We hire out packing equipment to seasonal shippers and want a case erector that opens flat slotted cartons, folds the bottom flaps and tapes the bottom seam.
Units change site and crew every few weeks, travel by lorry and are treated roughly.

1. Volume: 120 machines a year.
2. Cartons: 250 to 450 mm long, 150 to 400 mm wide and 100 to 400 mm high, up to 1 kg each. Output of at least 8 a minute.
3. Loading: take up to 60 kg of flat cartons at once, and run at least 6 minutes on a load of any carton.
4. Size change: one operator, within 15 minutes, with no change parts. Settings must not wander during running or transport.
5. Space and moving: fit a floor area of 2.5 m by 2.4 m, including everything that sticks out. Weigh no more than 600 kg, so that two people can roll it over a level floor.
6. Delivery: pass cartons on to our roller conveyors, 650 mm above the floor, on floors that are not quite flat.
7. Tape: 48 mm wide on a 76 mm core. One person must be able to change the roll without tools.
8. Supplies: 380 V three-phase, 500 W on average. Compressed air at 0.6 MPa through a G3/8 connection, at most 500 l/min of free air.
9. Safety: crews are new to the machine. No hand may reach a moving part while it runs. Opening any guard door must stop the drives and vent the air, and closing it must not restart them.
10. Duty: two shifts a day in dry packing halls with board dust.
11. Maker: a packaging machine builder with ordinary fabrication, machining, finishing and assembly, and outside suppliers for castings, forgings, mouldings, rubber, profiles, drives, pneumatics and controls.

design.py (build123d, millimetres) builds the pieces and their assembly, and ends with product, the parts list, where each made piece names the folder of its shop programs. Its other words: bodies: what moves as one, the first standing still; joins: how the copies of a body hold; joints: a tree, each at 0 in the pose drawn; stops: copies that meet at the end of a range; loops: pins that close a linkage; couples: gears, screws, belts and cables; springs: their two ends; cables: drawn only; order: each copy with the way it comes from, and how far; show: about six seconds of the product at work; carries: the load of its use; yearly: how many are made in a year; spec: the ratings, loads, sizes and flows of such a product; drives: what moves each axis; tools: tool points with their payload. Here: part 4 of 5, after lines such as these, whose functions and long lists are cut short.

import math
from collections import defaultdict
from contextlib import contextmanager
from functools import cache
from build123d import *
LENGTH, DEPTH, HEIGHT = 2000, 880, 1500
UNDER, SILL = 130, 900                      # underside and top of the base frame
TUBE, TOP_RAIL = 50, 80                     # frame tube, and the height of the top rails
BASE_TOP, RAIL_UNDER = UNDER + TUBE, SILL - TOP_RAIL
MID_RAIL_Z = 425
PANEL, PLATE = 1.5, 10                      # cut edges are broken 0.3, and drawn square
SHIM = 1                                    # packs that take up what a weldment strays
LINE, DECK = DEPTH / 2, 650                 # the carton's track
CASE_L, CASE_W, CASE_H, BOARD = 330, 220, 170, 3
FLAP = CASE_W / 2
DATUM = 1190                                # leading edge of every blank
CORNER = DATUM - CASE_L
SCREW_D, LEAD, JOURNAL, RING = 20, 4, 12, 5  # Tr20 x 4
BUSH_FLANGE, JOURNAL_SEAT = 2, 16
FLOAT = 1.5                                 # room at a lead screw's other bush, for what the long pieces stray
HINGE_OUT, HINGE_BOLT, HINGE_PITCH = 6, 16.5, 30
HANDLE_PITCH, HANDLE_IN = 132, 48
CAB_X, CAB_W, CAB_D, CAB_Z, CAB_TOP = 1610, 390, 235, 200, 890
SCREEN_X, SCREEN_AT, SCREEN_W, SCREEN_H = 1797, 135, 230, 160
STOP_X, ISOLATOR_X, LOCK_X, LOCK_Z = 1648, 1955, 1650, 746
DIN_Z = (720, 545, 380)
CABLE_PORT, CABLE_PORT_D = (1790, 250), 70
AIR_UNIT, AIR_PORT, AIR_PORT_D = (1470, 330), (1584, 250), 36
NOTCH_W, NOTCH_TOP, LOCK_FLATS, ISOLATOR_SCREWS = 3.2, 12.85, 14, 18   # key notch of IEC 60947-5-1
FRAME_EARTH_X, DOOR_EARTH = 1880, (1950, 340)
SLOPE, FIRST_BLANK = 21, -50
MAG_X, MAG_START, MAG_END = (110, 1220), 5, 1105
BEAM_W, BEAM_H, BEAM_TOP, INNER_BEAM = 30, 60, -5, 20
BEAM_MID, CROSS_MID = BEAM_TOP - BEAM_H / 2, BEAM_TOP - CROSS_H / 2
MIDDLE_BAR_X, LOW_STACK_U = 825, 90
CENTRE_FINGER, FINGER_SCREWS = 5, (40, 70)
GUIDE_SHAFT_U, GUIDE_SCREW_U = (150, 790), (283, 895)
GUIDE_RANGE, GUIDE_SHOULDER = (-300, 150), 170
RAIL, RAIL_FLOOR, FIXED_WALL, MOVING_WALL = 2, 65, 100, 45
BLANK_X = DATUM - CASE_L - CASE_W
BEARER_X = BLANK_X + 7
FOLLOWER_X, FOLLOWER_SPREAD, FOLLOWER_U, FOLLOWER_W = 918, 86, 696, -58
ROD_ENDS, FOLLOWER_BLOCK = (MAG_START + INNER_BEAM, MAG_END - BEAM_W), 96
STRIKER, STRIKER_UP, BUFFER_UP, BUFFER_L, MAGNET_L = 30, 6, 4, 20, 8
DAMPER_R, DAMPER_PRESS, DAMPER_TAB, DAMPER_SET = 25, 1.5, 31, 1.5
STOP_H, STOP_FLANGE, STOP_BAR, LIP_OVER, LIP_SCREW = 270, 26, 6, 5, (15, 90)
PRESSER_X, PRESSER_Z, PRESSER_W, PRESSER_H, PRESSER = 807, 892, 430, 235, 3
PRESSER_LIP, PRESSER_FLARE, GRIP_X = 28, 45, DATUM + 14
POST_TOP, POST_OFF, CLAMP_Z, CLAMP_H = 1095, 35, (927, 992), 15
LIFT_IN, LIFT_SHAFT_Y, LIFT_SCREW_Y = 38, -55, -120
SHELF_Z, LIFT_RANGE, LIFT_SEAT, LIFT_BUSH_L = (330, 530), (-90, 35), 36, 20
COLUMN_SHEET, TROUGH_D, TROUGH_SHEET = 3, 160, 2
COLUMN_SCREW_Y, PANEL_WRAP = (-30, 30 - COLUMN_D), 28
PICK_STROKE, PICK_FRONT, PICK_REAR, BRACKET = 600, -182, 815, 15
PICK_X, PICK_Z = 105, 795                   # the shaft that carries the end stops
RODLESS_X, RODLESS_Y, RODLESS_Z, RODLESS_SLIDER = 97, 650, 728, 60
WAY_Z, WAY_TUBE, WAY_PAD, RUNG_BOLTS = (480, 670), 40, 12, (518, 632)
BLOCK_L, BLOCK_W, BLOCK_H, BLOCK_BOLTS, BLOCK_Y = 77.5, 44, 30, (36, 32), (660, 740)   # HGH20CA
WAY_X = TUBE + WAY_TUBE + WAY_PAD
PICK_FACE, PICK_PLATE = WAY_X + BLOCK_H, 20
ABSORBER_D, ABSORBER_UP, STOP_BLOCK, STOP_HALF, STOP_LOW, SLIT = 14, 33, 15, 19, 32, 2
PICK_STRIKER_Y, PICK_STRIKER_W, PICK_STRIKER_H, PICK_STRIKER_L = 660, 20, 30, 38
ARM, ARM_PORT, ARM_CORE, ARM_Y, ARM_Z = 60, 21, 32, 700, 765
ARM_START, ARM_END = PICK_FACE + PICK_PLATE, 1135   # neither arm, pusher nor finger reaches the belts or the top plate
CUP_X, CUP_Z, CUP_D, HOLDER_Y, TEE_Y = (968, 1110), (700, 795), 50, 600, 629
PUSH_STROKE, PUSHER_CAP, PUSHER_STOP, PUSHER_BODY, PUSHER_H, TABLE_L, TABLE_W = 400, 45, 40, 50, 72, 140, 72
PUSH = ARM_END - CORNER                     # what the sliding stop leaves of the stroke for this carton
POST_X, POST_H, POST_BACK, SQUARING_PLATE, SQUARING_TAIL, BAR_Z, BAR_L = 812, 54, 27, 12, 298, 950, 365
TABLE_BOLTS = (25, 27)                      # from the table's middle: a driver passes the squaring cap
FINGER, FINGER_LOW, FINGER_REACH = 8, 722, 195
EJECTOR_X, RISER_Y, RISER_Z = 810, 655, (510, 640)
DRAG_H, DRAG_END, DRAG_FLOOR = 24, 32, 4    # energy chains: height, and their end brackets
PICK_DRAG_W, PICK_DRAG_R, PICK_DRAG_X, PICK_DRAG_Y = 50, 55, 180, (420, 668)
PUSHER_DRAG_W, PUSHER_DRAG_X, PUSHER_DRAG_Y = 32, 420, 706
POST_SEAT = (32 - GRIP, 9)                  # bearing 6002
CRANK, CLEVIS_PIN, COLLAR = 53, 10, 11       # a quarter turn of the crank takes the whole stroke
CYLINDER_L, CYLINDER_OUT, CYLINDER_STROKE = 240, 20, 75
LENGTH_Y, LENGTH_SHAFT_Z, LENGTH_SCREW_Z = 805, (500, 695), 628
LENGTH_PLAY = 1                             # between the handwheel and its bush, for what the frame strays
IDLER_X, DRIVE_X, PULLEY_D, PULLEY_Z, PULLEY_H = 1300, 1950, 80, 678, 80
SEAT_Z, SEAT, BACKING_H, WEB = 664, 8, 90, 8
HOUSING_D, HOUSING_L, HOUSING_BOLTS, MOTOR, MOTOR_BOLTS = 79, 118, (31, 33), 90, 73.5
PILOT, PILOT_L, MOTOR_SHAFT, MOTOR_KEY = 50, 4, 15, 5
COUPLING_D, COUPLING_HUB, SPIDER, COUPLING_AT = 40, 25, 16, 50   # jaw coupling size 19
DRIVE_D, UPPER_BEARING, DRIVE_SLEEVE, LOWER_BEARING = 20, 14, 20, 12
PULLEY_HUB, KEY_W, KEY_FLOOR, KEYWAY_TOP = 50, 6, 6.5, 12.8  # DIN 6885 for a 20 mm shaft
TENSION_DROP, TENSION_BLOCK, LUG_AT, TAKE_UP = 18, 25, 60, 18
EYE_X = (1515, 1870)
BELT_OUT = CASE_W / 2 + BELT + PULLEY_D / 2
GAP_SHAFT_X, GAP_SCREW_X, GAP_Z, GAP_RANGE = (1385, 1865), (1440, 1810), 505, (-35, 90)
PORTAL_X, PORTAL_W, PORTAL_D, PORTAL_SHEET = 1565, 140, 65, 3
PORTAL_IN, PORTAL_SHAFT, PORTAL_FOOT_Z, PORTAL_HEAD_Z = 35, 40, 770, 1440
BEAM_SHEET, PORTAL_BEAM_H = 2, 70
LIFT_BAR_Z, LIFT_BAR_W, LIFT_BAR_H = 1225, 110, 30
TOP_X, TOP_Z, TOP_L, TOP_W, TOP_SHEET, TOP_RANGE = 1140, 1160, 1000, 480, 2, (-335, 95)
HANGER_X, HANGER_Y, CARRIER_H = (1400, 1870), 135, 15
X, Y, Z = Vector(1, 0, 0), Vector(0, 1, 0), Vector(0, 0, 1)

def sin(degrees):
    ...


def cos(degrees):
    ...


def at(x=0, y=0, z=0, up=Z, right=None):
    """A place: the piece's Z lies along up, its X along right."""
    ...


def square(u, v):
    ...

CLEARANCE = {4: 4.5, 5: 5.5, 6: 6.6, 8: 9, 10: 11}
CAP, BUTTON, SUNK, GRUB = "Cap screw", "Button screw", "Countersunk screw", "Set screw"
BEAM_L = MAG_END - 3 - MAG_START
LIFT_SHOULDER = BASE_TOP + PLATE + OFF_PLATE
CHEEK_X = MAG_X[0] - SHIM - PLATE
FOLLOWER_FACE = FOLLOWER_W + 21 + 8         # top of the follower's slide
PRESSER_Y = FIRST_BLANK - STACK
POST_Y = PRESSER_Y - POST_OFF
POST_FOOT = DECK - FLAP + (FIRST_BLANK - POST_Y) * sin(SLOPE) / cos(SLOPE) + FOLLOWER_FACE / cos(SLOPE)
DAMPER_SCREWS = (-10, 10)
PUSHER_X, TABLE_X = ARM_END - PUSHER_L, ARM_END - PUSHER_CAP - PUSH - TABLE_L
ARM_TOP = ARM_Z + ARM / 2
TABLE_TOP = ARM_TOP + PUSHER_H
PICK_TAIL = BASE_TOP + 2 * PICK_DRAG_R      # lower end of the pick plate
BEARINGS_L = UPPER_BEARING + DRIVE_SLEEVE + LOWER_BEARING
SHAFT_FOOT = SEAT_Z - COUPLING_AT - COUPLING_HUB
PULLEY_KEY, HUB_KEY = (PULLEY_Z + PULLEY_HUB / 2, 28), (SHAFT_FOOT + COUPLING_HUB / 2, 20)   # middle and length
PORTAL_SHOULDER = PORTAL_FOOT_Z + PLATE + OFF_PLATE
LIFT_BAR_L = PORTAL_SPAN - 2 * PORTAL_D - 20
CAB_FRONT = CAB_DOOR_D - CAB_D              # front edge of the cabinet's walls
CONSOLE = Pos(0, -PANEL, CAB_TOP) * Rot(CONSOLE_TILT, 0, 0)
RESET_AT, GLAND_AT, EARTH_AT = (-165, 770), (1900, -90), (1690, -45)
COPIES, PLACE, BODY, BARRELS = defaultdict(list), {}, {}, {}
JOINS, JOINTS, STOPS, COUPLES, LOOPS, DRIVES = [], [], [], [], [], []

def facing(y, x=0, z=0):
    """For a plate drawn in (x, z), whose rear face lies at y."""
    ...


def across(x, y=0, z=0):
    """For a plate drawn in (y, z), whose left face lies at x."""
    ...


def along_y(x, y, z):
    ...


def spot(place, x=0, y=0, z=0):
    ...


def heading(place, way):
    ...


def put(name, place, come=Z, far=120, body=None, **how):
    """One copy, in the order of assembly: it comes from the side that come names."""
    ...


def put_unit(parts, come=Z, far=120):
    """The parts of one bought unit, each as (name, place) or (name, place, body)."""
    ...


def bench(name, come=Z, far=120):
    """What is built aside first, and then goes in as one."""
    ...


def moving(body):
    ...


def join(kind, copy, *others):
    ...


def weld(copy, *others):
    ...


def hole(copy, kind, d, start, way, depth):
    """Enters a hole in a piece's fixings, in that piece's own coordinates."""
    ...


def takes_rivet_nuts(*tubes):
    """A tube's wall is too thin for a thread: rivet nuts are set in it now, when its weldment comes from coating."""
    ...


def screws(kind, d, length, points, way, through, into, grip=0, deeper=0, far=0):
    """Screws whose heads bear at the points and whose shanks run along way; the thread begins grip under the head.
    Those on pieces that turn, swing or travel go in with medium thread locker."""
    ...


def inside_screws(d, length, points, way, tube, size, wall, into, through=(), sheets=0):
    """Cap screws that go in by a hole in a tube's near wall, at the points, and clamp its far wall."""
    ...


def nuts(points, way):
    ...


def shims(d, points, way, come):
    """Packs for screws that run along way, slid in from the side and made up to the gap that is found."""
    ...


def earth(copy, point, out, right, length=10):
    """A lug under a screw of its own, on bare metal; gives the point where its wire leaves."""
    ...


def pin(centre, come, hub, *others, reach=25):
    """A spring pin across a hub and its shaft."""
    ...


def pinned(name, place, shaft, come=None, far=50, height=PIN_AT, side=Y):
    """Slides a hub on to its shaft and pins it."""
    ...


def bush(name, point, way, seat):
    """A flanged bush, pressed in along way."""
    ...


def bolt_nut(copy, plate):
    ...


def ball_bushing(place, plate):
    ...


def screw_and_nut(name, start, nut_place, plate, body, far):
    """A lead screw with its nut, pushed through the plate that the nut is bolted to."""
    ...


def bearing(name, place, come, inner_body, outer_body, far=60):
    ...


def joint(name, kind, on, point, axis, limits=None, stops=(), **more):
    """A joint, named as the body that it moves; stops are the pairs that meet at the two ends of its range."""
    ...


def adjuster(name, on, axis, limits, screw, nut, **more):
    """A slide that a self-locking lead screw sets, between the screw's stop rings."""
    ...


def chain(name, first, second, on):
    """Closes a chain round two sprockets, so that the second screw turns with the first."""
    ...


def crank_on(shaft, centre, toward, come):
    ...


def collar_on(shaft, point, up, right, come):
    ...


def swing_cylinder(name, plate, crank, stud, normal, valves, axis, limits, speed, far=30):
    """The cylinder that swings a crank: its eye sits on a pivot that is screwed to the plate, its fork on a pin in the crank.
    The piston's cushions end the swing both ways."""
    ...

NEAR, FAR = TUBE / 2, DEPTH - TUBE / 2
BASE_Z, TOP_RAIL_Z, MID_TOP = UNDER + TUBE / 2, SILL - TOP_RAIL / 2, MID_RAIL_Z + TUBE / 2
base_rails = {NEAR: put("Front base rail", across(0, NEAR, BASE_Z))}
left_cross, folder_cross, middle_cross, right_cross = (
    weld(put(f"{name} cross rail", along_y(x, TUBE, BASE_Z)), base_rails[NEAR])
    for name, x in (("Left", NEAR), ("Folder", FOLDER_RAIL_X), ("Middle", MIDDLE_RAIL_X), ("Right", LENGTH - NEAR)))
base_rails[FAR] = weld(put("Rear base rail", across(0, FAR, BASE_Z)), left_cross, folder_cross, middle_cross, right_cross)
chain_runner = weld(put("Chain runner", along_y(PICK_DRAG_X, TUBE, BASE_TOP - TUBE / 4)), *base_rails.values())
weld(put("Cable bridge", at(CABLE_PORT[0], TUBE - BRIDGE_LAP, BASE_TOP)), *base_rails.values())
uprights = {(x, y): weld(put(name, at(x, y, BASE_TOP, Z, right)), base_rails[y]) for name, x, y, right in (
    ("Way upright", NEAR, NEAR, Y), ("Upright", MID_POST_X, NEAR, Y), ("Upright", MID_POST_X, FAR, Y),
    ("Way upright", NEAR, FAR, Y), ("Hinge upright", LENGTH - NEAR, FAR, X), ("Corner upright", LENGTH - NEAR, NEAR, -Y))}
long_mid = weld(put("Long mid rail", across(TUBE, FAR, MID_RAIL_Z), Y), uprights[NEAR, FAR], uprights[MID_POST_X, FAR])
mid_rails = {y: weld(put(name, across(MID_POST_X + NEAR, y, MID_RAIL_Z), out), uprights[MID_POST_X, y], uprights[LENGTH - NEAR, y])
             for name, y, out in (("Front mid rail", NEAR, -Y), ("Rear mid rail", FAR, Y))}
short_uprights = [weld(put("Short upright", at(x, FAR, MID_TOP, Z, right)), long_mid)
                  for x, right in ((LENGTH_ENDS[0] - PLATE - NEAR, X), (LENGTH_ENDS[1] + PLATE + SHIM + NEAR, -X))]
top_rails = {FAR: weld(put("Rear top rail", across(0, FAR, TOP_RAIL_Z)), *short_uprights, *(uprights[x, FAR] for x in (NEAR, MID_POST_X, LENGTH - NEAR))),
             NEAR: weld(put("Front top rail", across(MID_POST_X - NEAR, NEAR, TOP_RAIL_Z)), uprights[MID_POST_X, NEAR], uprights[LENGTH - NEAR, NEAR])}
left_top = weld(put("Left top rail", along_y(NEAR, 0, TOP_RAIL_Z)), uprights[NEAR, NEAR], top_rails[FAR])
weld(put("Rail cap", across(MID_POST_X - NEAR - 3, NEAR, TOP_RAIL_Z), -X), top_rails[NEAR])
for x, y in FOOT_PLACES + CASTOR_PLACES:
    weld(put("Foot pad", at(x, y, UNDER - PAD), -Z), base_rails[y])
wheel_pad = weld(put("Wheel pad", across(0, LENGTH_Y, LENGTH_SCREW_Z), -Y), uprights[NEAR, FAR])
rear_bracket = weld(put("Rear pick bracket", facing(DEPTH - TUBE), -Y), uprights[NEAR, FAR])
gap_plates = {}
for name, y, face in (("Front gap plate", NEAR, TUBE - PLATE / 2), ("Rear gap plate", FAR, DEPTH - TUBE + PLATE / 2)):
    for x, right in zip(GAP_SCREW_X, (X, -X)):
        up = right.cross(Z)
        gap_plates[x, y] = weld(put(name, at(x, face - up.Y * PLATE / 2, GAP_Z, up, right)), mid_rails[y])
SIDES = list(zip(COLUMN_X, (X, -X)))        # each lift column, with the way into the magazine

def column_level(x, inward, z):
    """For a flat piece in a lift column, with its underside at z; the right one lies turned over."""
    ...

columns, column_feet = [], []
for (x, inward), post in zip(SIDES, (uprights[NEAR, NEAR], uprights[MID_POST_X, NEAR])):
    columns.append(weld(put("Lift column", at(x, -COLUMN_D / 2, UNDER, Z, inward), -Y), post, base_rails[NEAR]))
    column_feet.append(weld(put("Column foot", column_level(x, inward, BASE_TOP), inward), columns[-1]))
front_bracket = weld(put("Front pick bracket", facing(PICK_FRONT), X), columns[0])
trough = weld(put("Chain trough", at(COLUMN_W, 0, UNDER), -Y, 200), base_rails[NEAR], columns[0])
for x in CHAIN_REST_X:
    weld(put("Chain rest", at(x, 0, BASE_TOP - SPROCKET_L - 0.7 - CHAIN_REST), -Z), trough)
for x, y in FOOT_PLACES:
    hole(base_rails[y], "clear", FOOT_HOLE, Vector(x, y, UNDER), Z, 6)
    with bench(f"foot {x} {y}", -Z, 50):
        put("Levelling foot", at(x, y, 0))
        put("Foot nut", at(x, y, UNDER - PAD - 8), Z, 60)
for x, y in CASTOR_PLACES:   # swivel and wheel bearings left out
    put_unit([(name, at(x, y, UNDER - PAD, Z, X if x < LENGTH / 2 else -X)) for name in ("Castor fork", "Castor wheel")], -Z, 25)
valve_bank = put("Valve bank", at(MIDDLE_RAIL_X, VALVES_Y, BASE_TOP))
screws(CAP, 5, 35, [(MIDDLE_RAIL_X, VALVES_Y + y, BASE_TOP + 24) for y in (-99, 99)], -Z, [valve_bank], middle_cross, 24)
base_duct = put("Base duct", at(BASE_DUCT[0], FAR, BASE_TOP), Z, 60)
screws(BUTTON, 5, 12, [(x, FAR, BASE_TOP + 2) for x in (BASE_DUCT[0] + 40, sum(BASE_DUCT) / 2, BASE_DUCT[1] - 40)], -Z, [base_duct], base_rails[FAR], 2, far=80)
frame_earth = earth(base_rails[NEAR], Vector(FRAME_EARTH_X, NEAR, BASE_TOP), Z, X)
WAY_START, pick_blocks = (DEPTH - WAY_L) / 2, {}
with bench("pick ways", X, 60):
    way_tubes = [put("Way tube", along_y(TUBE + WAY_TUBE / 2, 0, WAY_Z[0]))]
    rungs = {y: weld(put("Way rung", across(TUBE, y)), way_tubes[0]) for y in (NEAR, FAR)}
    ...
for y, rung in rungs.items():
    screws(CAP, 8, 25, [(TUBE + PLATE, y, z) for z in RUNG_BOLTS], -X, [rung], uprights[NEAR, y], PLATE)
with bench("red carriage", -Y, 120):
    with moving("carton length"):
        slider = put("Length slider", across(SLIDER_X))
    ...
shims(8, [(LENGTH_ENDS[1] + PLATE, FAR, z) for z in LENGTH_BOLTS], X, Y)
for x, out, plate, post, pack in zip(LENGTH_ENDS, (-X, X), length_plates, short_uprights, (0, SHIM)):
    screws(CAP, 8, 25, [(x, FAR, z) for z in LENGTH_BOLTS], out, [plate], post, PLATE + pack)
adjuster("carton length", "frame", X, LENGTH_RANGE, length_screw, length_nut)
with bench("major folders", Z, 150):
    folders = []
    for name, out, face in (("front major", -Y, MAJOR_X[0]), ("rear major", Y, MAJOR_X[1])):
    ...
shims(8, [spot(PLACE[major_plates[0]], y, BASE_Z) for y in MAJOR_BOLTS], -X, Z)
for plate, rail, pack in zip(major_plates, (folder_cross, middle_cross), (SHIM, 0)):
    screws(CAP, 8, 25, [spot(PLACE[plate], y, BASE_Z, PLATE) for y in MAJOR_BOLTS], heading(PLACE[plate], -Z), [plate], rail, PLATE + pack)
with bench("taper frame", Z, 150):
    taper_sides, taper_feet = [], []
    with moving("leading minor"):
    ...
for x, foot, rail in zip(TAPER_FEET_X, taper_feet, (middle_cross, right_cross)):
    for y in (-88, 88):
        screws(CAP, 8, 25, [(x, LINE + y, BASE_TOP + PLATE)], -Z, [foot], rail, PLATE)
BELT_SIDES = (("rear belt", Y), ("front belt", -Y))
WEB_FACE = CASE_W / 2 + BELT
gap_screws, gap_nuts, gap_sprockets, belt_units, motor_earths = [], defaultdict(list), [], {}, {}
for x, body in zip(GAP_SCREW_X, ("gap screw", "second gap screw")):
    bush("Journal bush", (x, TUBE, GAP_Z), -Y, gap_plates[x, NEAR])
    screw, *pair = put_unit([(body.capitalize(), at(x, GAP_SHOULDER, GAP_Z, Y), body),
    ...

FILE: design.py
for name, out in BELT_SIDES:
    y, unit, idler = LINE + out.Y * BELT_OUT, name + " gap", name + " idler"
    seat_top, motor_z = SEAT_Z + SEAT, SEAT_Z - HOUSING_L - PLATE

    def on_drive(z):
        return at(DRIVE_X, y, z, Z, out.cross(Z))

    def bolt_ring(radius, z):
        return [(DRIVE_X + u, y + v, z) for u, v in square(radius * cos(45), radius * sin(45))]

    def set_hub(hub, shaft_d):
        """Its key takes the torque; a set screw keeps it in place along the shaft."""
        place, top = PLACE[hub], shaft_d / 2 + 8
        screws(GRUB, 6, 8, [spot(place, top, 0, 10)], heading(place, -X), [], hub, top - COUPLING_D / 2, 2, far=15)

    def on_idler(z):
        return at(IDLER_X, y, z)

    with moving(unit), bench(unit, Z, 450):
        seat = put("Belt seat", on_idler(SEAT_Z))
        web = weld(put("Belt web", facing(LINE + out.Y * (WEB_FACE + WEB / 2) + WEB / 2), -Z), seat)
        backing = weld(put("Belt backing", across(IDLER_X + 60, y, seat_top + BACKING_H / 2)), seat)
        lug = weld(put("Tension lug", across(IDLER_X + LUG_AT, y, SEAT_Z), -Z), seat)
        takes_rivet_nuts(backing)
        for x in GAP_SHAFT_X:
            ball_bushing(at(x, LINE + out.Y * WEB_FACE, GAP_Z, out, Z), web)
        with bench(name + " housing", -Z, 40):
            housing = put("Drive housing", on_drive(SEAT_Z))
            lower = bearing("Lower", on_drive(SEAT_Z - BEARINGS_L), Z, name, unit)
            put("Drive sleeve", on_drive(SEAT_Z - UPPER_BEARING - DRIVE_SLEEVE), body=name)
            upper = bearing("Upper", on_drive(SEAT_Z - UPPER_BEARING), Z, name, unit)
        screws(SUNK, 6, 20, bolt_ring(HOUSING_BOLTS[0], seat_top), -Z, [seat], housing, SEAT)
        with moving(name):
            with bench(name + " shaft", -Z, 200):
                shaft = put("Drive shaft", on_drive(SHAFT_FOOT))
                put("Hub key", on_drive(HUB_KEY[0]), out, 20)
                set_hub(put("Coupling", at(DRIVE_X, y, SEAT_Z - COUPLING_AT, -Z, Z.cross(out)), -Z, 40), DRIVE_D - 0.02)
            put("Pulley spacer", on_drive(SEAT_Z))
            put("Pulley key", on_drive(PULLEY_KEY[0]), out, 20)
            drive_pulley = put("Drive pulley", at(DRIVE_X, y, PULLEY_Z, Z, out))
            washer = put("End washer", on_drive(PULLEY_Z + PULLEY_HUB))
            screws(CAP, 8, 16, [(DRIVE_X, y, PULLEY_Z + PULLEY_HUB + 3)], -Z, [washer], shaft, 3.5)
        for inner, outer in (lower, upper):
            join("press", inner, shaft)
            join("press", outer, housing)
        plate = put("Motor plate", on_drive(motor_z), -Z)
        screws(SUNK, 6, 20, bolt_ring(HOUSING_BOLTS[1], motor_z), Z, [plate], housing, PLATE)
        with bench(name + " motor", -Z):
            motor, output = put_unit([("Gearmotor", at(DRIVE_X, y, motor_z)), ("Gearmotor shaft", on_drive(motor_z), name)])
            set_hub(put("Motor hub", on_drive(SHAFT_FOOT - SPIDER - COUPLING_HUB), Z, 40, name), MOTOR_SHAFT)
            put("Coupling spider", on_drive(SHAFT_FOOT - SPIDER), Z, 30, name)
        screws(CAP, 6, 70, [(DRIVE_X + u, y + v, motor_z - 60) for u, v in square(MOTOR_BOLTS / 2, MOTOR_BOLTS / 2)], Z, [motor], plate, 60)
        motor_earths[name] = earth(plate, Vector(DRIVE_X - MOTOR / 2, y, motor_z + PLATE / 2), -X, out)
        stud = put("Idler stud", on_idler(seat_top))
        slider = put("Tension block", on_idler(SEAT_Z - TENSION_BLOCK), -Z)
        screws(CAP, 10, 45, [(IDLER_X, y, SEAT_Z - TENSION_BLOCK)], Z, [slider], stud, TENSION_BLOCK + 1)
        hole(lug, "tapped", 8, Vector(IDLER_X + LUG_AT + PLATE, y, SEAT_Z - TENSION_DROP), -X, PLATE + 3)
        put("Tension nut", across(IDLER_X + LUG_AT + PLATE, y, SEAT_Z - TENSION_DROP), -Z, 30)
        put("Tension screw", across(IDLER_X + 94, y, SEAT_Z - TENSION_DROP), X, 72)
        with bench(idler):
            idler_pulley = put("Idler pulley", on_idler(PULLEY_Z), body=idler)
            upper = bearing("Idler", on_idler(PULLEY_Z + 54), -Z, unit, idler, 90)
            put("Idler sleeve", on_idler(PULLEY_Z + 18), -Z)
            lower = bearing("Idler", on_idler(PULLEY_Z + 4), -Z, unit, idler)
        for _, outer in (lower, upper):
            join("press", outer, idler_pulley)
        washer = put("End washer", on_idler(PULLEY_Z + 68))
        screws(CAP, 8, 16, [(IDLER_X, y, PULLEY_Z + 71)], -Z, [washer], stud, 3.5)
        belt = put("Side belt", on_idler(PULLEY_Z + 2))
        cover_top = seat_top + BACKING_H + 3
        cover = put("Belt cover", on_idler(cover_top - 3))
        screws(BUTTON, 6, 16, [(x, y, cover_top) for x in (1420, 1810)], -Z, [cover], backing, 3)
        if out.Y < 0:
            for x in EYE_X:  # entry and exit of the belts
                eye = put("Photo eye", at(x, y, cover_top))
                screws(CAP, 4, 25, [(x + dx, y, cover_top + 12) for dx in (-12, 12)], -Z, [eye, cover], backing, 15)
    for nut in gap_nuts[name]:
        bolt_nut(nut, web)
    belt_units[name] = y, out, drive_pulley, idler_pulley, belt, motor, output

for x, screw_x in zip(GAP_SHAFT_X, GAP_SCREW_X):
    shaft = put("Gap shaft", at(x, TUBE, GAP_Z, Y), Y, DEPTH)
    screws(CAP, 8, 25, [(x, TUBE - PLATE, GAP_Z)], Y, [gap_plates[screw_x, NEAR]], shaft, PLATE)
adjuster("rear belt gap", "frame", Y, GAP_RANGE, gap_screws[0], gap_nuts["rear belt"][0])
joint("front belt gap", "slide", "frame", PLACE[gap_nuts["front belt"][0]].position, -Y)
COUPLES.append({"follows": "front belt gap", "drive": "gap screw", "ratio": -LEAD / 360, "between": [gap_nuts["front belt"][0], gap_screws[0]], "unit": True})
chain("Gap chain", *gap_sprockets, "frame")
for name, (y, out, drive_pulley, idler_pulley, belt, motor, output) in belt_units.items():
    joint(name, "hinge", name + " gap", (DRIVE_X, y, PULLEY_Z), Z * out.Y)
    joint(name + " idler", "hinge", name + " gap", (IDLER_X, y, PULLEY_Z), Z * out.Y)
    COUPLES.append({"follows": name + " idler", "drive": name, "between": [idler_pulley, drive_pulley], "belt": belt})
    DRIVES.append({"joint": name, "by": [motor, output], "rated": 19.6, "peak": 30, "speed": 467})  # 78 rpm: 20 m/min

# ---------------------------------------------------------------- 5. magazine

MAGAZINE = Pos(0, FIRST_BLANK, DECK - FLAP) * Rot(-SLOPE, 0, 0)
U, W = heading(MAGAZINE, -Y), heading(MAGAZINE, Z)


def slope(x, u, w=BEAM_MID):
    return spot(MAGAZINE, x, -u, w)


def blank_stop(rail, place):
    """A bar on the rail's lower end, with a lip that is set in its slots."""
    out, ahead = heading(place, X), heading(place, Y)
    stop = weld(put("Blank stop", place * facing(0), out), rail)
    put("Stop lip", place * facing(RAIL), ahead)
    screws(BUTTON, 5, 8, [spot(place, LIP_SCREW[0], RAIL, side * LIP_SCREW[1]) for side in (-1, 1)], -ahead, [], stop, RAIL)


def line_rail(rail, x):
    join("glue", put("Rail liner", MAGAZINE * Pos(x, 0, 0), W, 20), rail)


cheeks, lift_screws, lift_sprockets, column_heads = [], [], [], []
for (x, inward), foot, cheek_x, body in zip(SIDES, column_feet, (CHEEK_X, MAG_X[1] + SHIM), ("lift screw", "second lift screw")):
    axis_x, foot_top = x + inward.X * LIFT_IN, BASE_TOP + PLATE
    bush("Journal bush", (axis_x, LIFT_SCREW_Y, foot_top), -Z, foot)
    with moving("magazine lift"), bench(body + " slider", [Z * 45, inward * 100]):
        cheeks.append(put("Lift cheek", across(cheek_x)))
        low, high = (weld(put("Lift shelf", column_level(x, inward, z), -inward), cheeks[-1]) for z in SHELF_Z)
        for z, shelf in zip(SHELF_Z[::-1], (high, low)):
            bush("Lift bush", (axis_x, LIFT_SHAFT_Y, z + PLATE), -Z, shelf)
        lift_screws.append(screw_and_nut(body.capitalize(), (axis_x, LIFT_SCREW_Y, LIFT_SHOULDER),
                                         at(axis_x, LIFT_SCREW_Y, SHELF_Z[1] + PLATE, -Z, Y), high, body, 400))
    shaft = put("Lift shaft", at(axis_x, LIFT_SHAFT_Y, foot_top), Z, 730)
    screws(CAP, 8, 25, [(axis_x, LIFT_SHAFT_Y, BASE_TOP)], Z, [foot], shaft, PLATE)
    with bench(body + " head"):
        head = put("Column head", column_level(x, inward, SILL - PLATE))
        bush("Journal bush", (axis_x, LIFT_SCREW_Y, SILL - PLATE), Z, head)
    screws(CAP, 8, 25, [(axis_x, LIFT_SHAFT_Y, SILL)], -Z, [head], shaft, PLATE)
    column_heads.append(head)
    lift_sprockets.append(pinned("Sprocket", at(axis_x, LIFT_SCREW_Y, BASE_TOP - 0.2, -Z), lift_screws[-1][0]))
adjuster("magazine lift", "frame", Z, LIFT_RANGE, *lift_screws[0])
chain("Lift chain", *lift_sprockets, "frame")
pinned("Small handwheel", at(LIFT_IN, LIFT_SCREW_Y, SILL + FLOAT), lift_screws[0][0], side=-Y)

LEFT_IN, RIGHT_IN, FRONT_U = MAG_X[0] + BEAM_W, MAG_X[1] - BEAM_W, MAG_END - BEAM_W / 2

with moving("magazine lift"):
    with bench("magazine frame", U, 300):
        inner_beam = put("Inner beam", at(*slope(LEFT_IN, MAG_START + INNER_BEAM / 2, CROSS_MID), X, -U))
        side_beams = [weld(put(name, at(*slope(x, MAG_START), U, X), W), inner_beam)
                      for name, x in (("Left beam", LEFT_IN - BEAM_W / 2), ("Right beam", RIGHT_IN + BEAM_W / 2))]
        front_beam = weld(put("Front beam", at(*slope(LEFT_IN, FRONT_U, CROSS_MID), X, -U), U), *side_beams)
        for beam in side_beams:
            weld(put("Beam cap", PLACE[beam] * Pos(0, 0, BEAM_L), U), beam)
        rod_plates = [weld(put("Rod plate", at(*slope(FOLLOWER_X, u, FOLLOWER_W), U, X), -W), beam)
                      for u, beam in ((ROD_ENDS[0] - PLATE, inner_beam), (ROD_ENDS[1], front_beam))]
        takes_rivet_nuts(inner_beam, side_beams[1])
        for u in GUIDE_SCREW_U:
            for x, way in ((MAG_X[0], X), (LEFT_IN, -X)):
                bush("Journal bush", slope(x, u), way, side_beams[0])
    for cheek, beam, x, out in zip(cheeks, side_beams, (LEFT_IN, RIGHT_IN), (-X, X)):
        points = [slope(x, u) for u in (60, 200, 245)]
        shims(8, [point + out * BEAM_W for point in points], out, W)
        inside_screws(8, 12, points, out, beam, BEAM_W, 3, cheek, sheets=SHIM)
    for name, plate, u, way in zip(("Follower buffer", "Parking magnet"), rod_plates, ROD_ENDS, (U, -U)):
        hole(plate, "tapped", 6, slope(FOLLOWER_X, u, FOLLOWER_W + BUFFER_UP), -way, PLATE + 2)
        put(name, at(*slope(FOLLOWER_X, u, FOLLOWER_W + BUFFER_UP), way, X), way, 15)
    with moving("magazine guide"), bench("magazine guide", [X * 70, W * 120]):
        moving_rail = put("Moving rail", MAGAZINE * Pos(BLANK_X, 0, 0))
        bearer = weld(put("Moving bearer", at(*slope(BEARER_X + PLATE, 0, 0), -X, U), -W), moving_rail)
        blank_stop(moving_rail, at(BLANK_X - RAIL, FIRST_BLANK, DECK + 30, -Z, -X))
        line_rail(moving_rail, BLANK_X + RAIL_FLOOR / 2)
        guide_screws, guide_sprockets, guide_shafts = [], [], []
        for u in GUIDE_SHAFT_U:
            ball_bushing(at(*slope(BEARER_X + PLATE, u), -X, U), bearer)
            guide_shafts.append(put("Magazine shaft", at(*slope(MAG_X[0] + 5, u), X), -X, 260, "magazine lift"))
        for u, body in zip(GUIDE_SCREW_U[::-1], ("guide screw", "second guide screw")):
            guide_screws.append(screw_and_nut(body.capitalize(), slope(GUIDE_SHOULDER, u), at(*slope(BEARER_X + PLATE, u), -X, U), bearer, body, 600))
            guide_sprockets.append(pinned("Sprocket", at(*slope(GUIDE_SHOULDER, u), -X), guide_screws[-1][0], far=100))
    with bench("middle bar", [X * 15, -W * 70]):
        middle_bar = put("Middle bar", at(*slope(MIDDLE_BAR_X + PLATE, 0), -X, U))
        for u in GUIDE_SCREW_U:
            bush("Journal bush", slope(MIDDLE_BAR_X, u), X, middle_bar)
        stack_eye = at(*slope(MIDDLE_BAR_X + PLATE / 2, LOW_STACK_U, BEAM_TOP - BEAM_H), -W, -U)
        eye = put("Photo eye", stack_eye, -W)   # sees the follower arrive, and warns of a low stack
        screws(CAP, 4, 20, [spot(stack_eye, x, 0, 12) for x in (-12, 12)], W, [eye], middle_bar, 12)
    shims(6, [slope(MIDDLE_BAR_X + PLATE / 2, MAG_END - BEAM_W, CROSS_MID + w) for w in (-9, 9)], -U, X)
    for u, way, beam, size, wall, pack in ((MAG_START, U, inner_beam, INNER_BEAM, 3, 0), (MAG_END, -U, front_beam, BEAM_W, 2, SHIM)):
        inside_screws(6, 16, [slope(MIDDLE_BAR_X + PLATE / 2, u, CROSS_MID + w) for w in (-9, 9)], way, beam, size, wall, middle_bar, sheets=pack)
    for u, shaft in zip(GUIDE_SHAFT_U, guide_shafts):
        screws(CAP, 8, 25, [slope(MIDDLE_BAR_X + PLATE, u)], -X, [middle_bar], shaft, PLATE)
    adjuster("magazine guide", "magazine lift", X, GUIDE_RANGE, *guide_screws[0], after={"stack": 400})   # set with the magazine empty
    chain("Guide chain", *guide_sprockets, "magazine lift")
    pinned("Magazine handwheel", at(*slope(MAG_X[0] - BUSH_FLANGE - 0.2, GUIDE_SCREW_U[1]), -X, Z), guide_screws[0][0], side=-Y)
    put("Centre finger", at(*slope(CORNER, MAG_START, CROSS_MID), U, X) * Pos(0, 0, -CENTRE_FINGER), -U)
    screws(CAP, 5, 16, [slope(CORNER + x, MAG_START - CENTRE_FINGER, CROSS_MID) for x in FINGER_SCREWS], U, [], inner_beam, CENTRE_FINGER, far=60)
    with bench("fixed rail", W):
        fixed_rail = put("Fixed rail", MAGAZINE * Pos(DATUM, 0, 0))
        fixed_bearer = weld(put("Fixed bearer", at(*slope(RIGHT_IN, 0, 0), -X, U), -W), fixed_rail)
        blank_stop(fixed_rail, at(DATUM + RAIL, FIRST_BLANK, DECK + 30))
        line_rail(fixed_rail, DATUM - RAIL_FLOOR / 2)
    screws(CAP, 6, 16, [slope(RIGHT_IN - 6, u, -30) for u in (320, 660, 1000)], X, [fixed_bearer], side_beams[1], 6)

    ROD_X = (FOLLOWER_X - FOLLOWER_SPREAD / 2, FOLLOWER_X + FOLLOWER_SPREAD / 2)
    with moving("follower"), bench("follower slide", -W, 500):
        slide = put("Follower slide", at(*slope(FOLLOWER_X, FOLLOWER_U, FOLLOWER_FACE - 8), W, X))
        weld(put("Follower post", at(FOLLOWER_X, POST_Y, POST_FOOT)), slide)
        striker = put("Follower striker", at(*slope(FOLLOWER_X, FOLLOWER_U - FOLLOWER_BLOCK / 2, FOLLOWER_W + STRIKER_UP), U, X), -W)
        screws(BUTTON, 6, 16, [slope(FOLLOWER_X, FOLLOWER_U + u, FOLLOWER_FACE) for u in (14, 38)], -W, [slide], striker, 8)
        rods = []
        for x in ROD_X:
            runner = put("Follower block", at(*slope(x, FOLLOWER_U, FOLLOWER_W), U, X), -W)
            screws(BUTTON, 6, 20, [slope(x + dx, FOLLOWER_U + du, FOLLOWER_FACE) for dx, du in square(20, 35)], -W, [slide], runner, 8)
            rods.append(put("Follower rod", at(*slope(x, ROD_ENDS[0], FOLLOWER_W), U, X), U, 700, "magazine lift"))
    shims(8, [slope(x, ROD_ENDS[1], FOLLOWER_W) for x in ROD_X], -U, -W)
    for x, bar in zip(ROD_X, rods):
        for plate, u, way, pack in zip(rod_plates, (ROD_ENDS[0] - PLATE, ROD_ENDS[1] + PLATE), (U, -U), (0, SHIM)):
            screws(CAP, 8, 25, [slope(x, u, FOLLOWER_W)], way, [plate], bar, PLATE + pack, pack, far=120)
with moving("follower"):
    # Its wheel rolls on the middle bar: an empty follower runs down at 0.1 m/s, and is drawn back freely
    damper_place = at(*slope(MIDDLE_BAR_X + PLATE + DAMPER_R - DAMPER_PRESS, FOLLOWER_U, FOLLOWER_FACE), W, X)
    damper, damper_wheel = put_unit([("Follower damper", damper_place), ("Damper wheel", damper_place, "damper")], [X * 5, W * 60])
    screws(BUTTON, 4, 6, [spot(damper_place, DAMPER_TAB, u, 2) for u in DAMPER_SCREWS], -W, [damper], slide, 2, far=30)
    with bench("pressure plate", Z, 200):
        presser = put("Pressure plate", facing(PRESSER_Y, PRESSER_X, PRESSER_Z))
        clamps = [weld(put("Post clamp", at(FOLLOWER_X, POST_Y, z), -Y), presser) for z in CLAMP_Z]
        grip_z = PRESSER_Z + PRESSER_H / 2 - 10
        handle = put("Bow handle", at(GRIP_X, PRESSER_Y - PRESSER, grip_z, -Y, Z), -Y)
        screws(BUTTON, 6, 12, [(GRIP_X, PRESSER_Y, grip_z + z) for z in (-HANDLE_PITCH / 2, HANDLE_PITCH / 2)], -Y, [presser], handle, PRESSER)
    for z, clamp in zip(CLAMP_Z, clamps):
        hole(clamp, "tapped", 8, Vector(FOLLOWER_X, POST_Y - 20, z + CLAMP_H / 2), Y, 15)
        put("Clamp knob", at(FOLLOWER_X, POST_Y - 6, z + CLAMP_H / 2, -Y), -Y, 20)
FOLLOWER_RANGE = (ROD_ENDS[0] + BUFFER_L + FOLLOWER_BLOCK / 2 - FOLLOWER_U, ROD_ENDS[1] - MAGNET_L - FOLLOWER_BLOCK / 2 - FOLLOWER_U)
joint("follower", "slide", "magazine lift", slope(FOLLOWER_X, FOLLOWER_U, FOLLOWER_W), U, FOLLOWER_RANGE,   # leans on the stack; the magnet parks it for loading
      [(striker, "Follower buffer-1"), (striker, "Parking magnet-1")], holds_by=[presser, "Blank stack-1"], after={"stack": 400})
joint("damper", "hinge", "follower", damper_place.position, W)
COUPLES.append({"follows": "damper", "drive": "follower", "between": [damper_wheel, middle_bar], "friction": True})

# ---------------------------------------------------------------- 6. pick unit, pusher and squaring arm

ARM_FACE = ARM / 2
rodless = at(RODLESS_X, RODLESS_Y, RODLESS_Z, Y)
pick_cylinder, pick_piston, tongue = put_unit([("Pick cylinder", at(RODLESS_X, PICK_FRONT, RODLESS_Z, Y, -Z)),
                                               ("Pick piston", rodless, "pick"), ("Pick tongue", rodless, "pick")], X, 110)
with bench("pick stops", X, 110):
    stop_shaft = put("Upper pick shaft", at(PICK_X, PICK_FRONT, PICK_Z, Y))
    absorbers = []   # the rear stop is moved back by half of any further carton width
    for tip, out in ((PICK_STRIKER_Y - PICK_STRIKER_W / 2 - PICK_STROKE, -Y), (PICK_STRIKER_Y + PICK_STRIKER_W / 2, Y)):
        middle = tip + out.Y * 34
        with bench(f"pick stop {len(absorbers) + 1}", out, 260):
            stop = join("clamp", put("Stop block", facing(middle + STOP_BLOCK / 2, PICK_X, PICK_Z)), stop_shaft)
            absorbers.append(put("Shock absorber", at(PICK_X, tip, PICK_Z + ABSORBER_UP, out), -out, 50))
            put("Absorber nut", at(PICK_X, middle + out.Y * STOP_BLOCK / 2, PICK_Z + ABSORBER_UP, out), out, 35)
        head = Vector(PICK_X - STOP_HALF, middle, PICK_Z - STOP_LOW + 11)
        hole(stop, "clear", CLEARANCE[6], head, X, STOP_HALF + SLIT / 2)
        screws(CAP, 6, 35, [head], X, [], stop, STOP_HALF + SLIT / 2, 3)
for x, z, bar in ((PICK_X, PICK_Z, stop_shaft), (RODLESS_X, RODLESS_Z, pick_cylinder)):
    screws(CAP, 8, 30, [(x, PICK_FRONT - BRACKET, z)], Y, [front_bracket], bar, BRACKET, far=60)
    shims(8, [(x, PICK_REAR, z)], -Y, X)
    screws(CAP, 8, 30, [(x, PICK_REAR + BRACKET, z)], -Y, [rear_bracket], bar, BRACKET + SHIM, SHIM)
with moving("pick"):
    with bench("pick carriage", [X * 30, Z * 700]):
        pick_plate = put("Pick plate", across(PICK_FACE))
        pick_arm = put("Pick arm", across(ARM_START, ARM_Y, ARM_Z), X)
        screws(SUNK, 8, 45, [(PICK_FACE, ARM_Y + y, ARM_Z + z) for y, z in square(ARM_PORT, ARM_PORT)], X, [pick_plate], pick_arm, PICK_PLATE)
        pick_striker = put("Pick striker", across(PICK_FACE - PICK_STRIKER_L, PICK_STRIKER_Y, PICK_Z + ABSORBER_UP), -X)
        screws(CAP, 6, 35, [(ARM_START, PICK_STRIKER_Y, PICK_Z + ABSORBER_UP + z) for z in (-7, 7)], -X, [pick_plate], pick_striker, PICK_PLATE)
        chain_bracket = put("Chain bracket", at(z=PICK_TAIL - 5), -Z)
        screws(CAP, 6, 16, [(PICK_FACE + PICK_PLATE / 2, BLOCK_Y[0] + y, PICK_TAIL - 5) for y in (10, 30)], Z, [chain_bracket], pick_plate, 5)
    for (y, z), runner in pick_blocks.items():
        screws(CAP, 5, 25, [(ARM_START, y + u / 2, z + v / 2) for u, v in square(*BLOCK_BOLTS)], -X, [pick_plate], runner, PICK_PLATE)
    screws(CAP, 6, 30, [(ARM_START, RODLESS_Y, RODLESS_Z + z) for z in (-12, 12)], -X, [pick_plate], tongue, PICK_PLATE)
    riser = put("Riser duct", at(ARM_START, RISER_Y, RISER_Z[0], X, Z), X, 60)
    screws(BUTTON, 5, 12, [(ARM_START + 2, RISER_Y, z) for z in (RISER_Z[0] + 20, RISER_Z[1] - 40)], -X, [riser], pick_plate, 2, far=70)
for y, z, seat in zip(PICK_DRAG_Y, (BASE_TOP, PICK_TAIL), (chain_runner, chain_bracket)):
    place = at(PICK_DRAG_X, y, z, Z, Y)
    end = put("Pick chain end", place, X, 60, BODY[seat])
    screws(SUNK, 5, 16, [spot(place, x, 0, DRAG_FLOOR) for x in (8, 24)], -Z, [end], seat, DRAG_FLOOR, far=40)
joint("pick", "slide", "frame", (WAY_X, BLOCK_Y[0], WAY_Z[1]), -Y, (0, PICK_STROKE), [(pick_striker, absorber) for absorber in absorbers[::-1]],
      after={"squaring": 90})   # the controller swings the finger back before the carriage nears the stack; no catch does
DRIVES.append({"joint": "pick", "by": [pick_cylinder, pick_piston], "rated": 360, "peak": 480, "speed": 500})


def slot_nut(x, out):
    return put("Slot nut", at(*(Vector(x, ARM_Y, ARM_Z) + out * (ARM_FACE - 4)), out, X), X, ARM_END - x + 25)


def arm_screws(kind, length, x, out, grip, through, nut, offsets=(-10, 10)):
    screws(kind, 6, length, [Vector(x + dx, ARM_Y, ARM_Z) + out * (ARM_FACE + grip) for dx in offsets], -out, through, nut, grip + 2)


with moving("pick"):
    chain_nut = slot_nut(PUSHER_DRAG_X + DRAG_END / 2, Z)
    ejector_nut, *cup_nuts = (slot_nut(x, -Y) for x in (EJECTOR_X, *CUP_X))
    STRAP_X = (PUSHER_X + PUSHER_CAP / 2, ARM_END - PUSHER_CAP / 2)   # on the end caps, clear of the bore
    strap_nuts = [slot_nut(x, Y) for x in STRAP_X]
    end = put("Pusher chain end", at(PUSHER_DRAG_X, PUSHER_DRAG_Y, ARM_TOP))
    arm_screws(SUNK, 12, PUSHER_DRAG_X + DRAG_END / 2, Z, DRAG_FLOOR, [end], chain_nut)
    ejector = put("Ejector", facing(ARM_Y - ARM_FACE, EJECTOR_X, ARM_Z), -Y)
    arm_screws(CAP, 30, EJECTOR_X, -Y, 20, [ejector], ejector_nut)
    cups = []
    for x, nut in zip(CUP_X, cup_nuts):
        spacer = put("Cup spacer", facing(ARM_Y - ARM_FACE, x, ARM_Z), -Y)
        holder = put("Cup holder", facing(HOLDER_Y + 8, x, ARM_Z), -Y)
        arm_screws(CAP, 80, x, -Y, ARM_Y - ARM_FACE - HOLDER_Y, [holder, spacer], nut)
        for z in CUP_Z:
            with bench(f"cup {len(cups) + 1}", -Y, 50):
                cups.append(put_unit([(name, at(x, LINE + CASE_W / 2, z, Y)) for name in ("Suction cup", "Cup stem")]))
                put("Cup nut", at(x, HOLDER_Y - 6, z, Y), Y, 50)
            put("Cup nut", at(x, HOLDER_Y + 8, z, Y), Y, 30)
            fitting = "Cup elbow" if x == CUP_X[-1] else "Cup tee"
            join("press", put(fitting, at(x, TEE_Y - 11, z, Y), [Y * 9, Z * (40 if z > ARM_Z else -40)]), cups[-1][1])   # held by a push-in collet
    # Every push ends in the cylinder's cushion, short of the top plate; the stop sets where it begins, and so the carton's length
    table_place, stop_place = at(TABLE_X, ARM_Y, ARM_TOP), at(TABLE_X - PUSHER_STOP, ARM_Y, ARM_TOP)
    pusher_cylinder, pusher_table, pusher_stop = put_unit([("Pusher cylinder", at(PUSHER_X, ARM_Y, ARM_TOP)), ("Pusher table", table_place, "pusher"),
                                                           ("Pusher stop", stop_place)])
    screws(GRUB, 6, 20, [spot(stop_place, 18, y, PUSHER_BODY + 20) for y in (-18, 18)], -Z, [], pusher_stop)
    for x, nut in zip(STRAP_X, strap_nuts):
        strap = put("Pusher strap", facing(ARM_Y + ARM_FACE + 6, x, ARM_Z), Y, 40)
        arm_screws(CAP, 16, x, Y, 6, [strap], nut)
        screws(CAP, 6, 16, [(x + dx, ARM_Y + ARM_FACE + 6, ARM_TOP + 12) for dx in (-10, 10)], -Y, [strap], pusher_cylinder, 6)
joint("pusher", "slide", "pick", (POST_X, ARM_Y, TABLE_TOP - 15), X, (0, PUSH), [(pusher_table, pusher_stop), (pusher_table, pusher_cylinder)])
DRIVES.append({"joint": "pusher", "by": [pusher_cylinder, pusher_table], "rated": 430, "peak": 480, "speed": 345})  # throttled to the belts' speed

with moving("pusher"):
    base_top = TABLE_TOP + SQUARING_PLATE
    cap_under = base_top + POST_H
    POST_SCREWS = [(POST_X + x, ARM_Y + POST_BACK) for x in (-13, 13)]
    # Built under the press: a tube anvil reaches the lower inner ring through the base, and a sleeve the upper one through the cap
    with bench("squaring head"):
        squaring_base = put("Squaring base", at(POST_X, ARM_Y, TABLE_TOP))
        lower = bearing("Post", at(POST_X, ARM_Y, base_top - POST_SEAT[1]), Z, "squaring", "pusher")
        post = put("Squaring post", facing(ARM_Y + POST_BACK + SQUARING_PLATE / 2, POST_X, base_top))
        screws(SUNK, 6, 25, [(x, y, TABLE_TOP) for x, y in POST_SCREWS], Z, [squaring_base], post, SQUARING_PLATE)
        with moving("squaring"), bench("squaring shaft"):
            shaft = put("Squaring shaft", at(POST_X, ARM_Y, TABLE_TOP + 2))
            crank = crank_on(shaft, Vector(POST_X, ARM_Y, base_top + CYLINDER_OUT), X * sin(45) - Y * cos(45), Z)
            collar_on(shaft, Vector(POST_X, ARM_Y, base_top), Z, Y, -Z)
            collar_on(shaft, Vector(POST_X, ARM_Y, cap_under), -Z, Y, Z)
        with bench("squaring cap"):
            cap = put("Squaring cap", at(POST_X, ARM_Y, cap_under + SQUARING_PLATE, -Z, -X))
            upper = bearing("Post", at(POST_X, ARM_Y, cap_under), -Z, "squaring", "pusher")
        for (inner, outer), seat in ((lower, squaring_base), (upper, cap)):
            join("press", outer, seat)
            join("press", inner, shaft)
        screws(CAP, 6, 25, [(x, y, cap_under + SQUARING_PLATE) for x, y in POST_SCREWS], -Z, [cap], post, SQUARING_PLATE)
    screws(SUNK, 6, 20, [(TABLE_X + TABLE_L / 2 + u, ARM_Y + v, base_top) for u, v in square(*TABLE_BOLTS)], -Z, [squaring_base], pusher_table, SQUARING_PLATE, 2)
    swing_cylinder("squaring", squaring_base, crank, Vector(POST_X - CRANK * sin(45) - CYLINDER_L, ARM_Y - CRANK * cos(45), base_top), Z, Y, -Z, (0, 90), 180, far=200)
    end = put("Pusher chain end", at(POST_X - SQUARING_TAIL, PUSHER_DRAG_Y, base_top))
    screws(SUNK, 6, 12, [(POST_X - SQUARING_TAIL + DRAG_END / 2 + x, ARM_Y, base_top + DRAG_FLOOR) for x in (-10, 10)], -Z, [end], squaring_base, DRAG_FLOOR, 3)
with moving("squaring"):
    tip = ARM_Y - BAR_L
    with bench("squaring bar"):
        bar = put("Squaring bar", at(POST_X, ARM_Y, BAR_Z))
        finger = put("Squaring finger", across(CORNER - FINGER, tip, BAR_Z), X)
        screws(SUNK, 6, 20, [(CORNER, tip + y, BAR_Z + 6) for y in (14, 50)], -X, [finger], bar, FINGER)
    pin(Vector(POST_X, ARM_Y, BAR_Z + 6), X, bar, shaft)

# ---------------------------------------------------------------- 7. portal and top plate

PORTAL = [at(PORTAL_X, TUBE + SHIM, 0), at(PORTAL_X, DEPTH - TUBE - SHIM, 0, Z, -X)]   # each post's own axes, +Y toward the track
portal_posts, portal_feet, portal_heads, portal_sprockets = [], [], [], []
for place, y in zip(PORTAL, (NEAR, FAR)):
    inward = heading(place, Y)
    with bench(f"portal post {len(portal_posts) + 1}", inward, 20):
        portal_posts.append(put("Portal post", place))
        portal_feet.append(weld(put("Portal foot", place * Pos(0, 0, PORTAL_FOOT_Z), inward), portal_posts[-1]))
        bush("Journal bush", spot(place, 0, PORTAL_IN, PORTAL_FOOT_Z + PLATE), -Z, portal_feet[-1])
    for z, rail in ((MID_RAIL_Z, mid_rails[y]), (TOP_RAIL_Z - 10, top_rails[y])):
        shims(8, [spot(place, x, 0, z) for x in (-35, 35)], -inward, Z)
        screws(CAP, 8, 16, [spot(place, x, PORTAL_SHEET, z) for x in (-35, 35)], -inward, portal_posts[-1:], rail, PORTAL_SHEET + SHIM)
with moving("top plate"):
    with bench("lift bar", Z, 760):
        lift_bar = put("Lift bar", along_y(PORTAL_X, LINE - LIFT_BAR_L / 2, LIFT_BAR_Z + LIFT_BAR_H / 2))
        sliders = [weld(put("Lift slider", place * Pos(0, PORTAL_IN, LIFT_BAR_Z - PLATE), -Z), lift_bar) for place in PORTAL]
        portal_screws = []
        for place, slider, name, body in zip(PORTAL, sliders, ("Front portal screw", "Rear portal screw"), ("portal screw", "second portal screw")):
            ball_bushing(at(*spot(place, PORTAL_SHAFT, PORTAL_IN, LIFT_BAR_Z), -Z, Y), slider)
            portal_screws.append(screw_and_nut(name, spot(place, 0, PORTAL_IN, PORTAL_SHOULDER),
                                               at(*spot(place, 0, PORTAL_IN, LIFT_BAR_Z), -Z, Y), slider, body, 480))
    with bench("top plate", -Z, 100):
        top_plate = put("Top plate", at(TOP_X, LINE, TOP_Z))
        hangers = {(x, y): weld(put("Hanger", at(x, y, TOP_Z + TOP_SHEET)), top_plate) for x in HANGER_X for y in (LINE - HANGER_Y, LINE + HANGER_Y)}
        plate_carriers = {y: put("Plate carrier", at(0, y, LIFT_BAR_Z - CARRIER_H)) for y in (LINE - HANGER_Y, LINE + HANGER_Y)}
        for (x, y), hanger in hangers.items():
            screws(CAP, 6, 25, [(x, y, LIFT_BAR_Z)], -Z, [plate_carriers[y]], hanger, CARRIER_H)
    for y, carrier in plate_carriers.items():
        inside_screws(6, 16, [(PORTAL_X + x, y, LIFT_BAR_Z + LIFT_BAR_H) for x in (-40, 40)], -Z, lift_bar, LIFT_BAR_H, 2, carrier)
for place, foot, (screw, _) in zip(PORTAL, portal_feet, portal_screws):
    shaft = put("Portal shaft", place * Pos(PORTAL_SHAFT, PORTAL_IN, PORTAL_FOOT_Z + PLATE), Z, 740)
    screws(CAP, 8, 25, [spot(place, PORTAL_SHAFT, PORTAL_IN, PORTAL_FOOT_Z)], Z, [foot], shaft, PLATE)
    with bench(f"portal head {len(portal_heads) + 1}"):
        portal_heads.append(put("Portal head", place * Pos(0, 0, PORTAL_HEAD_Z)))
        bush("Journal bush", spot(place, 0, PORTAL_IN, PORTAL_HEAD_Z), Z, portal_heads[-1])
    screws(CAP, 8, 25, [spot(place, PORTAL_SHAFT, PORTAL_IN, PORTAL_HEAD_Z + PLATE)], -Z, portal_heads[-1:], shaft, PLATE)
    portal_sprockets.append(pinned("Sprocket", place * Pos(0, PORTAL_IN, PORTAL_HEAD_Z + PLATE + FLOAT), screw, far=100))
    for x in (-PORTAL_SHAFT, PORTAL_SHAFT):
        cover = put("Post cover", place * facing(PORTAL_D + 2, x), heading(place, X * math.copysign(1, x)), 70)
        for z, plate in ((PORTAL_FOOT_Z, foot), (PORTAL_HEAD_Z, portal_heads[-1])):
            screws(BUTTON, 5, 10, [spot(place, x, PORTAL_D + 2, z + PLATE / 2)], heading(place, -Y), [cover], plate, 2)
adjuster("top plate", "frame", Z, TOP_RANGE, *portal_screws[0])
chain("Portal chain", *portal_sprockets, "frame")
portal_beam = put("Portal beam", PORTAL[0] * Pos(0, 0, HEIGHT))
for place, post, head in zip(PORTAL, portal_posts, portal_heads):
    for side in (-1, 1):
        screws(BUTTON, 5, 16, [spot(place, side * (PORTAL_W / 2 + BEAM_SHEET), PORTAL_IN + y, PORTAL_HEAD_Z + PLATE / 2) for y in (-15, 15)],
               heading(place, X * -side), [portal_beam, post], head, BEAM_SHEET + PORTAL_SHEET)
pinned("Handwheel", at(*spot(PORTAL[0], 0, PORTAL_IN, HEIGHT + 2), Z, Y), portal_screws[0][0])

# ---------------------------------------------------------------- 8. panels and cabinet

PANEL_ROWS = (BASE_Z, TOP_RAIL_Z + 10)
HALF_WAY = 560


def panel_screws(panel, way, into, points):
    screws(BUTTON, 5, 12, points, way, [panel], into, PANEL)


left_panel = put("Left panel", across(-PANEL), -X)
for z, rail in zip(PANEL_ROWS, (left_cross, left_top)):
    panel_screws(left_panel, X, rail, [(-PANEL, y, z) for y in (80, LINE, DEPTH - 80)])
for (x, inward), column, covers, *plates in zip(SIDES, columns, ([left_panel], []), column_feet, column_heads):
    sheets = PANEL * len(covers)
    for z, plate in zip((BASE_TOP + PLATE / 2, SILL - PLATE / 2), plates):
        screws(BUTTON, 5, 16, [(x - sheets, y, z) for y in COLUMN_SCREW_Y], inward, [*covers, column], plate, sheets + COLUMN_SHEET)
rear_panel = put("Rear panel", facing(DEPTH + PANEL), Y)
for z, rail in zip(PANEL_ROWS, (base_rails[FAR], top_rails[FAR])):
    panel_screws(rear_panel, -Y, rail, [(x, DEPTH + PANEL, z) for x in (80, 540, 1000, 1460, 1920)])
exit_panel = put("Exit panel", across(LENGTH), X)
panel_screws(exit_panel, -X, right_cross, [(LENGTH + PANEL, y, BASE_Z) for y in (80, LINE, DEPTH - 80)])
for y in (NEAR, FAR):
    panel_screws(left_panel, X, uprights[NEAR, y], [(-PANEL, y, z) for z in (HALF_WAY, RAIL_UNDER - 30)])
    panel_screws(exit_panel, -X, uprights[LENGTH - NEAR, y], [(LENGTH + PANEL, y, z) for z in (HALF_WAY, RAIL_UNDER - 30)])
with bench("length screw carrier", -X, 60):
    carrier = put("Bush carrier", across(-PANEL - PLATE, LENGTH_Y, LENGTH_SCREW_Z))
    bush("Journal bush", PLACE[carrier].position, X, carrier)
screws(CAP, 6, 20, [spot(PLACE[carrier], y=y) for y in (-40, 40)], X, [carrier, left_panel], wheel_pad, PLATE + PANEL)
pinned("Handwheel", at(-PANEL - PLATE - BUSH_FLANGE - LENGTH_PLAY, LENGTH_Y, LENGTH_SCREW_Z, -X, Y), length_screw)
pinned("Handwheel", at(GAP_SCREW_X[0], DEPTH + 4, GAP_Z, Y, Z), gap_screws[0])

with bench("front panel", -Y):
    front_panel = put("Front panel", facing(0))
    air_unit = put("Air unit", at(AIR_UNIT[0], -PANEL, AIR_UNIT[1]), -Y)
    ears = [(AIR_UNIT[0] + x, AIR_UNIT[1] + 32) for x in (-74, 74)]
    screws(CAP, 5, 12, [(x, -PANEL - 4, z) for x, z in ears], Y, [air_unit, front_panel], None)
    nuts([(x, 0, z) for x, z in ears], Y)
    join("snap", put("Air grommet", facing(0, *AIR_PORT), Y, 20), front_panel)
for z, rail in zip(PANEL_ROWS, (base_rails[NEAR], top_rails[NEAR])):
    panel_screws(front_panel, Y, rail, [(x, -PANEL, z) for x in ((1370, 1660, 1950) if z == BASE_Z else (1370, 1570))])

with bench("cabinet", -Y):
    cabinet_back = put("Cabinet back", at())
    cabinet_sides = [weld(put(name, across(x), out), cabinet_back)
                     for name, x, out in (("Left cabinet side", CAB_X, -X), ("Right cabinet side", CAB_X + CAB_W - PANEL, X))]
    SPACERS = [(x, z) for x in (CAB_X + 45, CAB_X + CAB_W - 35) for z in (320, 780)]
    CABINET_BOLTS = (CAB_X + 80, CAB_X + CAB_W - 110)
    spacers = {(x, z): weld(put("Board spacer", facing(-2 * PANEL, x, z), -Y), cabinet_back) for x, z in SPACERS + [(x, TOP_RAIL_Z) for x in CABINET_BOLTS]}
    console = weld(put("Console", CONSOLE, -Y, 260), *cabinet_sides)
    keeper = weld(put("Lock keeper", facing(CAB_FRONT + PANEL, CAB_X + PANEL, LOCK_Z), -Y), cabinet_sides[0])
    top = heading(CONSOLE, Z)
    screen, glass = put_unit([(name, CONSOLE * Pos(SCREEN_X, -SCREEN_AT, 0)) for name in ("Touch panel", "Touch glass")], top)
    join("glue", glass, screen)
    screws(BUTTON, 4, 6, [spot(CONSOLE, SCREEN_X + u, v - SCREEN_AT, -PANEL) for u, v in square(106, 55)], top, [console], screen, PANEL, -1, far=100)
    STOP_PLACE, ISOLATOR_PLACE = (CONSOLE * Pos(x, -SCREEN_AT, 0) for x in (STOP_X, ISOLATOR_X))
    put("Contact block", STOP_PLACE, -top, 80)
    put("Stop mushroom", STOP_PLACE, top)
    isolator = put("Isolator", ISOLATOR_PLACE, -top, 80)
    isolator_handle = put_unit([("Isolator plate", ISOLATOR_PLACE), ("Isolator knob", ISOLATOR_PLACE, "isolator")], top)
    screws(BUTTON, 4, 20, [spot(ISOLATOR_PLACE, u, u, 12) for u in (-ISOLATOR_SCREWS, ISOLATOR_SCREWS)], -top, [isolator_handle[0], console], isolator, 12 + PANEL)
    joint("isolator", "hinge", "frame", ISOLATOR_PLACE.position, top, holds_by=isolator_handle)   # a quarter turn between detents inside the switch
    hole(cabinet_back, "clear", CLEARANCE[5], Vector(*EARTH_AT, CAB_Z), Z, PANEL)
    put("Earth stud", at(*EARTH_AT, CAB_Z, -Z), -Z, 20)
    put("Earth lug", at(*EARTH_AT, CAB_Z + PANEL), Z, 20)
    nuts([(*EARTH_AT, CAB_Z + PANEL + 1)], Z)
    put("Mains gland", at(*GLAND_AT, CAB_Z), -Z)
    put("Gland nut", at(*GLAND_AT, CAB_Z + PANEL), Z, 20)
for x in CABINET_BOLTS:
    screws(CAP, 6, 16, [(x, -2 * PANEL, MID_RAIL_Z)], Y, [cabinet_back, front_panel], mid_rails[NEAR], 2 * PANEL)
    inside_screws(6, 20, [(x, TUBE, TOP_RAIL_Z)], -Y, top_rails[NEAR], TUBE, 4, spacers[x, TOP_RAIL_Z], [front_panel, cabinet_back], 2 * PANEL)
join("snap", put("Cable grommet", facing(0, *CABLE_PORT), Y, 70), cabinet_back)
cable_grip = put("Cable grip", at(CABLE_PORT[0], NEAR, BASE_TOP), [Z * 55, Y * (LINE - NEAR), X * 300])   # in by the tape roll's door
screws(CAP, 5, 20, [(CABLE_PORT[0] + x, NEAR, BASE_TOP + 8) for x in (-43, 43)], -Z, [cable_grip], base_rails[NEAR], 8, far=130)
BOARD_FACE, DIN_X = -2 * PANEL - 14.5, CAB_X + CAB_W / 2 + 5
DEVICES = ((("Plc", 1755), ("Safety relay", 1875), ("Power supply", 1925)), (("Breaker", 1700), ("Contactor", 1790), ("Contactor", 1850)), (("Terminal strip", 1810),))
with bench("mounting board", -Y, 230):
    board = put("Mounting board", facing(BOARD_FACE + 2.5))
    for z, row in zip(DIN_Z, DEVICES):
        rail = put("Din rail", facing(BOARD_FACE, DIN_X, z), -Y)
        screws(BUTTON, 5, 10, [(DIN_X + x, BOARD_FACE - 1, z) for x in (-160, 160)], Y, [rail, board], None)
        nuts([(DIN_X + x, BOARD_FACE + 2.5, z) for x in (-160, 160)], Y)
        for name, x in row:
            join("snap", put(name, facing(BOARD_FACE, x, z), -Y), rail)
for x, z in SPACERS:
    screws(CAP, 6, 12, [(x, BOARD_FACE, z)], Y, [board], spacers[x, z], 2.5, 2)
put("Contact block", across(CAB_X + CAB_W, *RESET_AT), -X, 15)
put("Reset head", across(CAB_X + CAB_W, *RESET_AT), X)


def hinges(door, name, places, length, sheet):
    """Screws a pair of hinges to a door from its inside."""
    pairs = []
    for place in places:
        pairs.append(put_unit([("Hinge fixed leaf", place, "frame"), ("Hinge door leaf", place, name)], heading(place, -Y)))
        screws(BUTTON, 5, length, [spot(place, -HINGE_BOLT, HINGE_OUT + sheet, z) for z in (-HINGE_PITCH / 2, HINGE_PITCH / 2)],
               heading(place, -Y), [door], pairs[-1][1], sheet, 1)
    return pairs


def hinge_bolts(leaf):
    return [spot(PLACE[leaf], HINGE_BOLT, 0, z) for z in (-HINGE_PITCH / 2, HINGE_PITCH / 2)]


with moving("cabinet door"), bench("cabinet door", [X * 30, -Y * 80]):
    cabinet_door = put("Cabinet door", at())
    boss = weld(put("Earth boss", facing(PANEL + 8 - CAB_D, *DOOR_EARTH), Y), cabinet_door)
    door_earth = earth(boss, Vector(DOOR_EARTH[0], PANEL + 8 - CAB_D, DOOR_EARTH[1]), Y, -Z, 8)
    lock = facing(-CAB_D, LOCK_X, LOCK_Z)
    _, lock_cam = put_unit([("Lock case", lock), ("Lock cam", lock, "lock")], Y)
    put("Lock bezel", lock, -Y)
    pairs = hinges(cabinet_door, "cabinet door", [at(CAB_X + CAB_W + HINGE_OUT, CAB_FRONT, z, Z, Y) for z in (300, 690)], 8, PANEL)
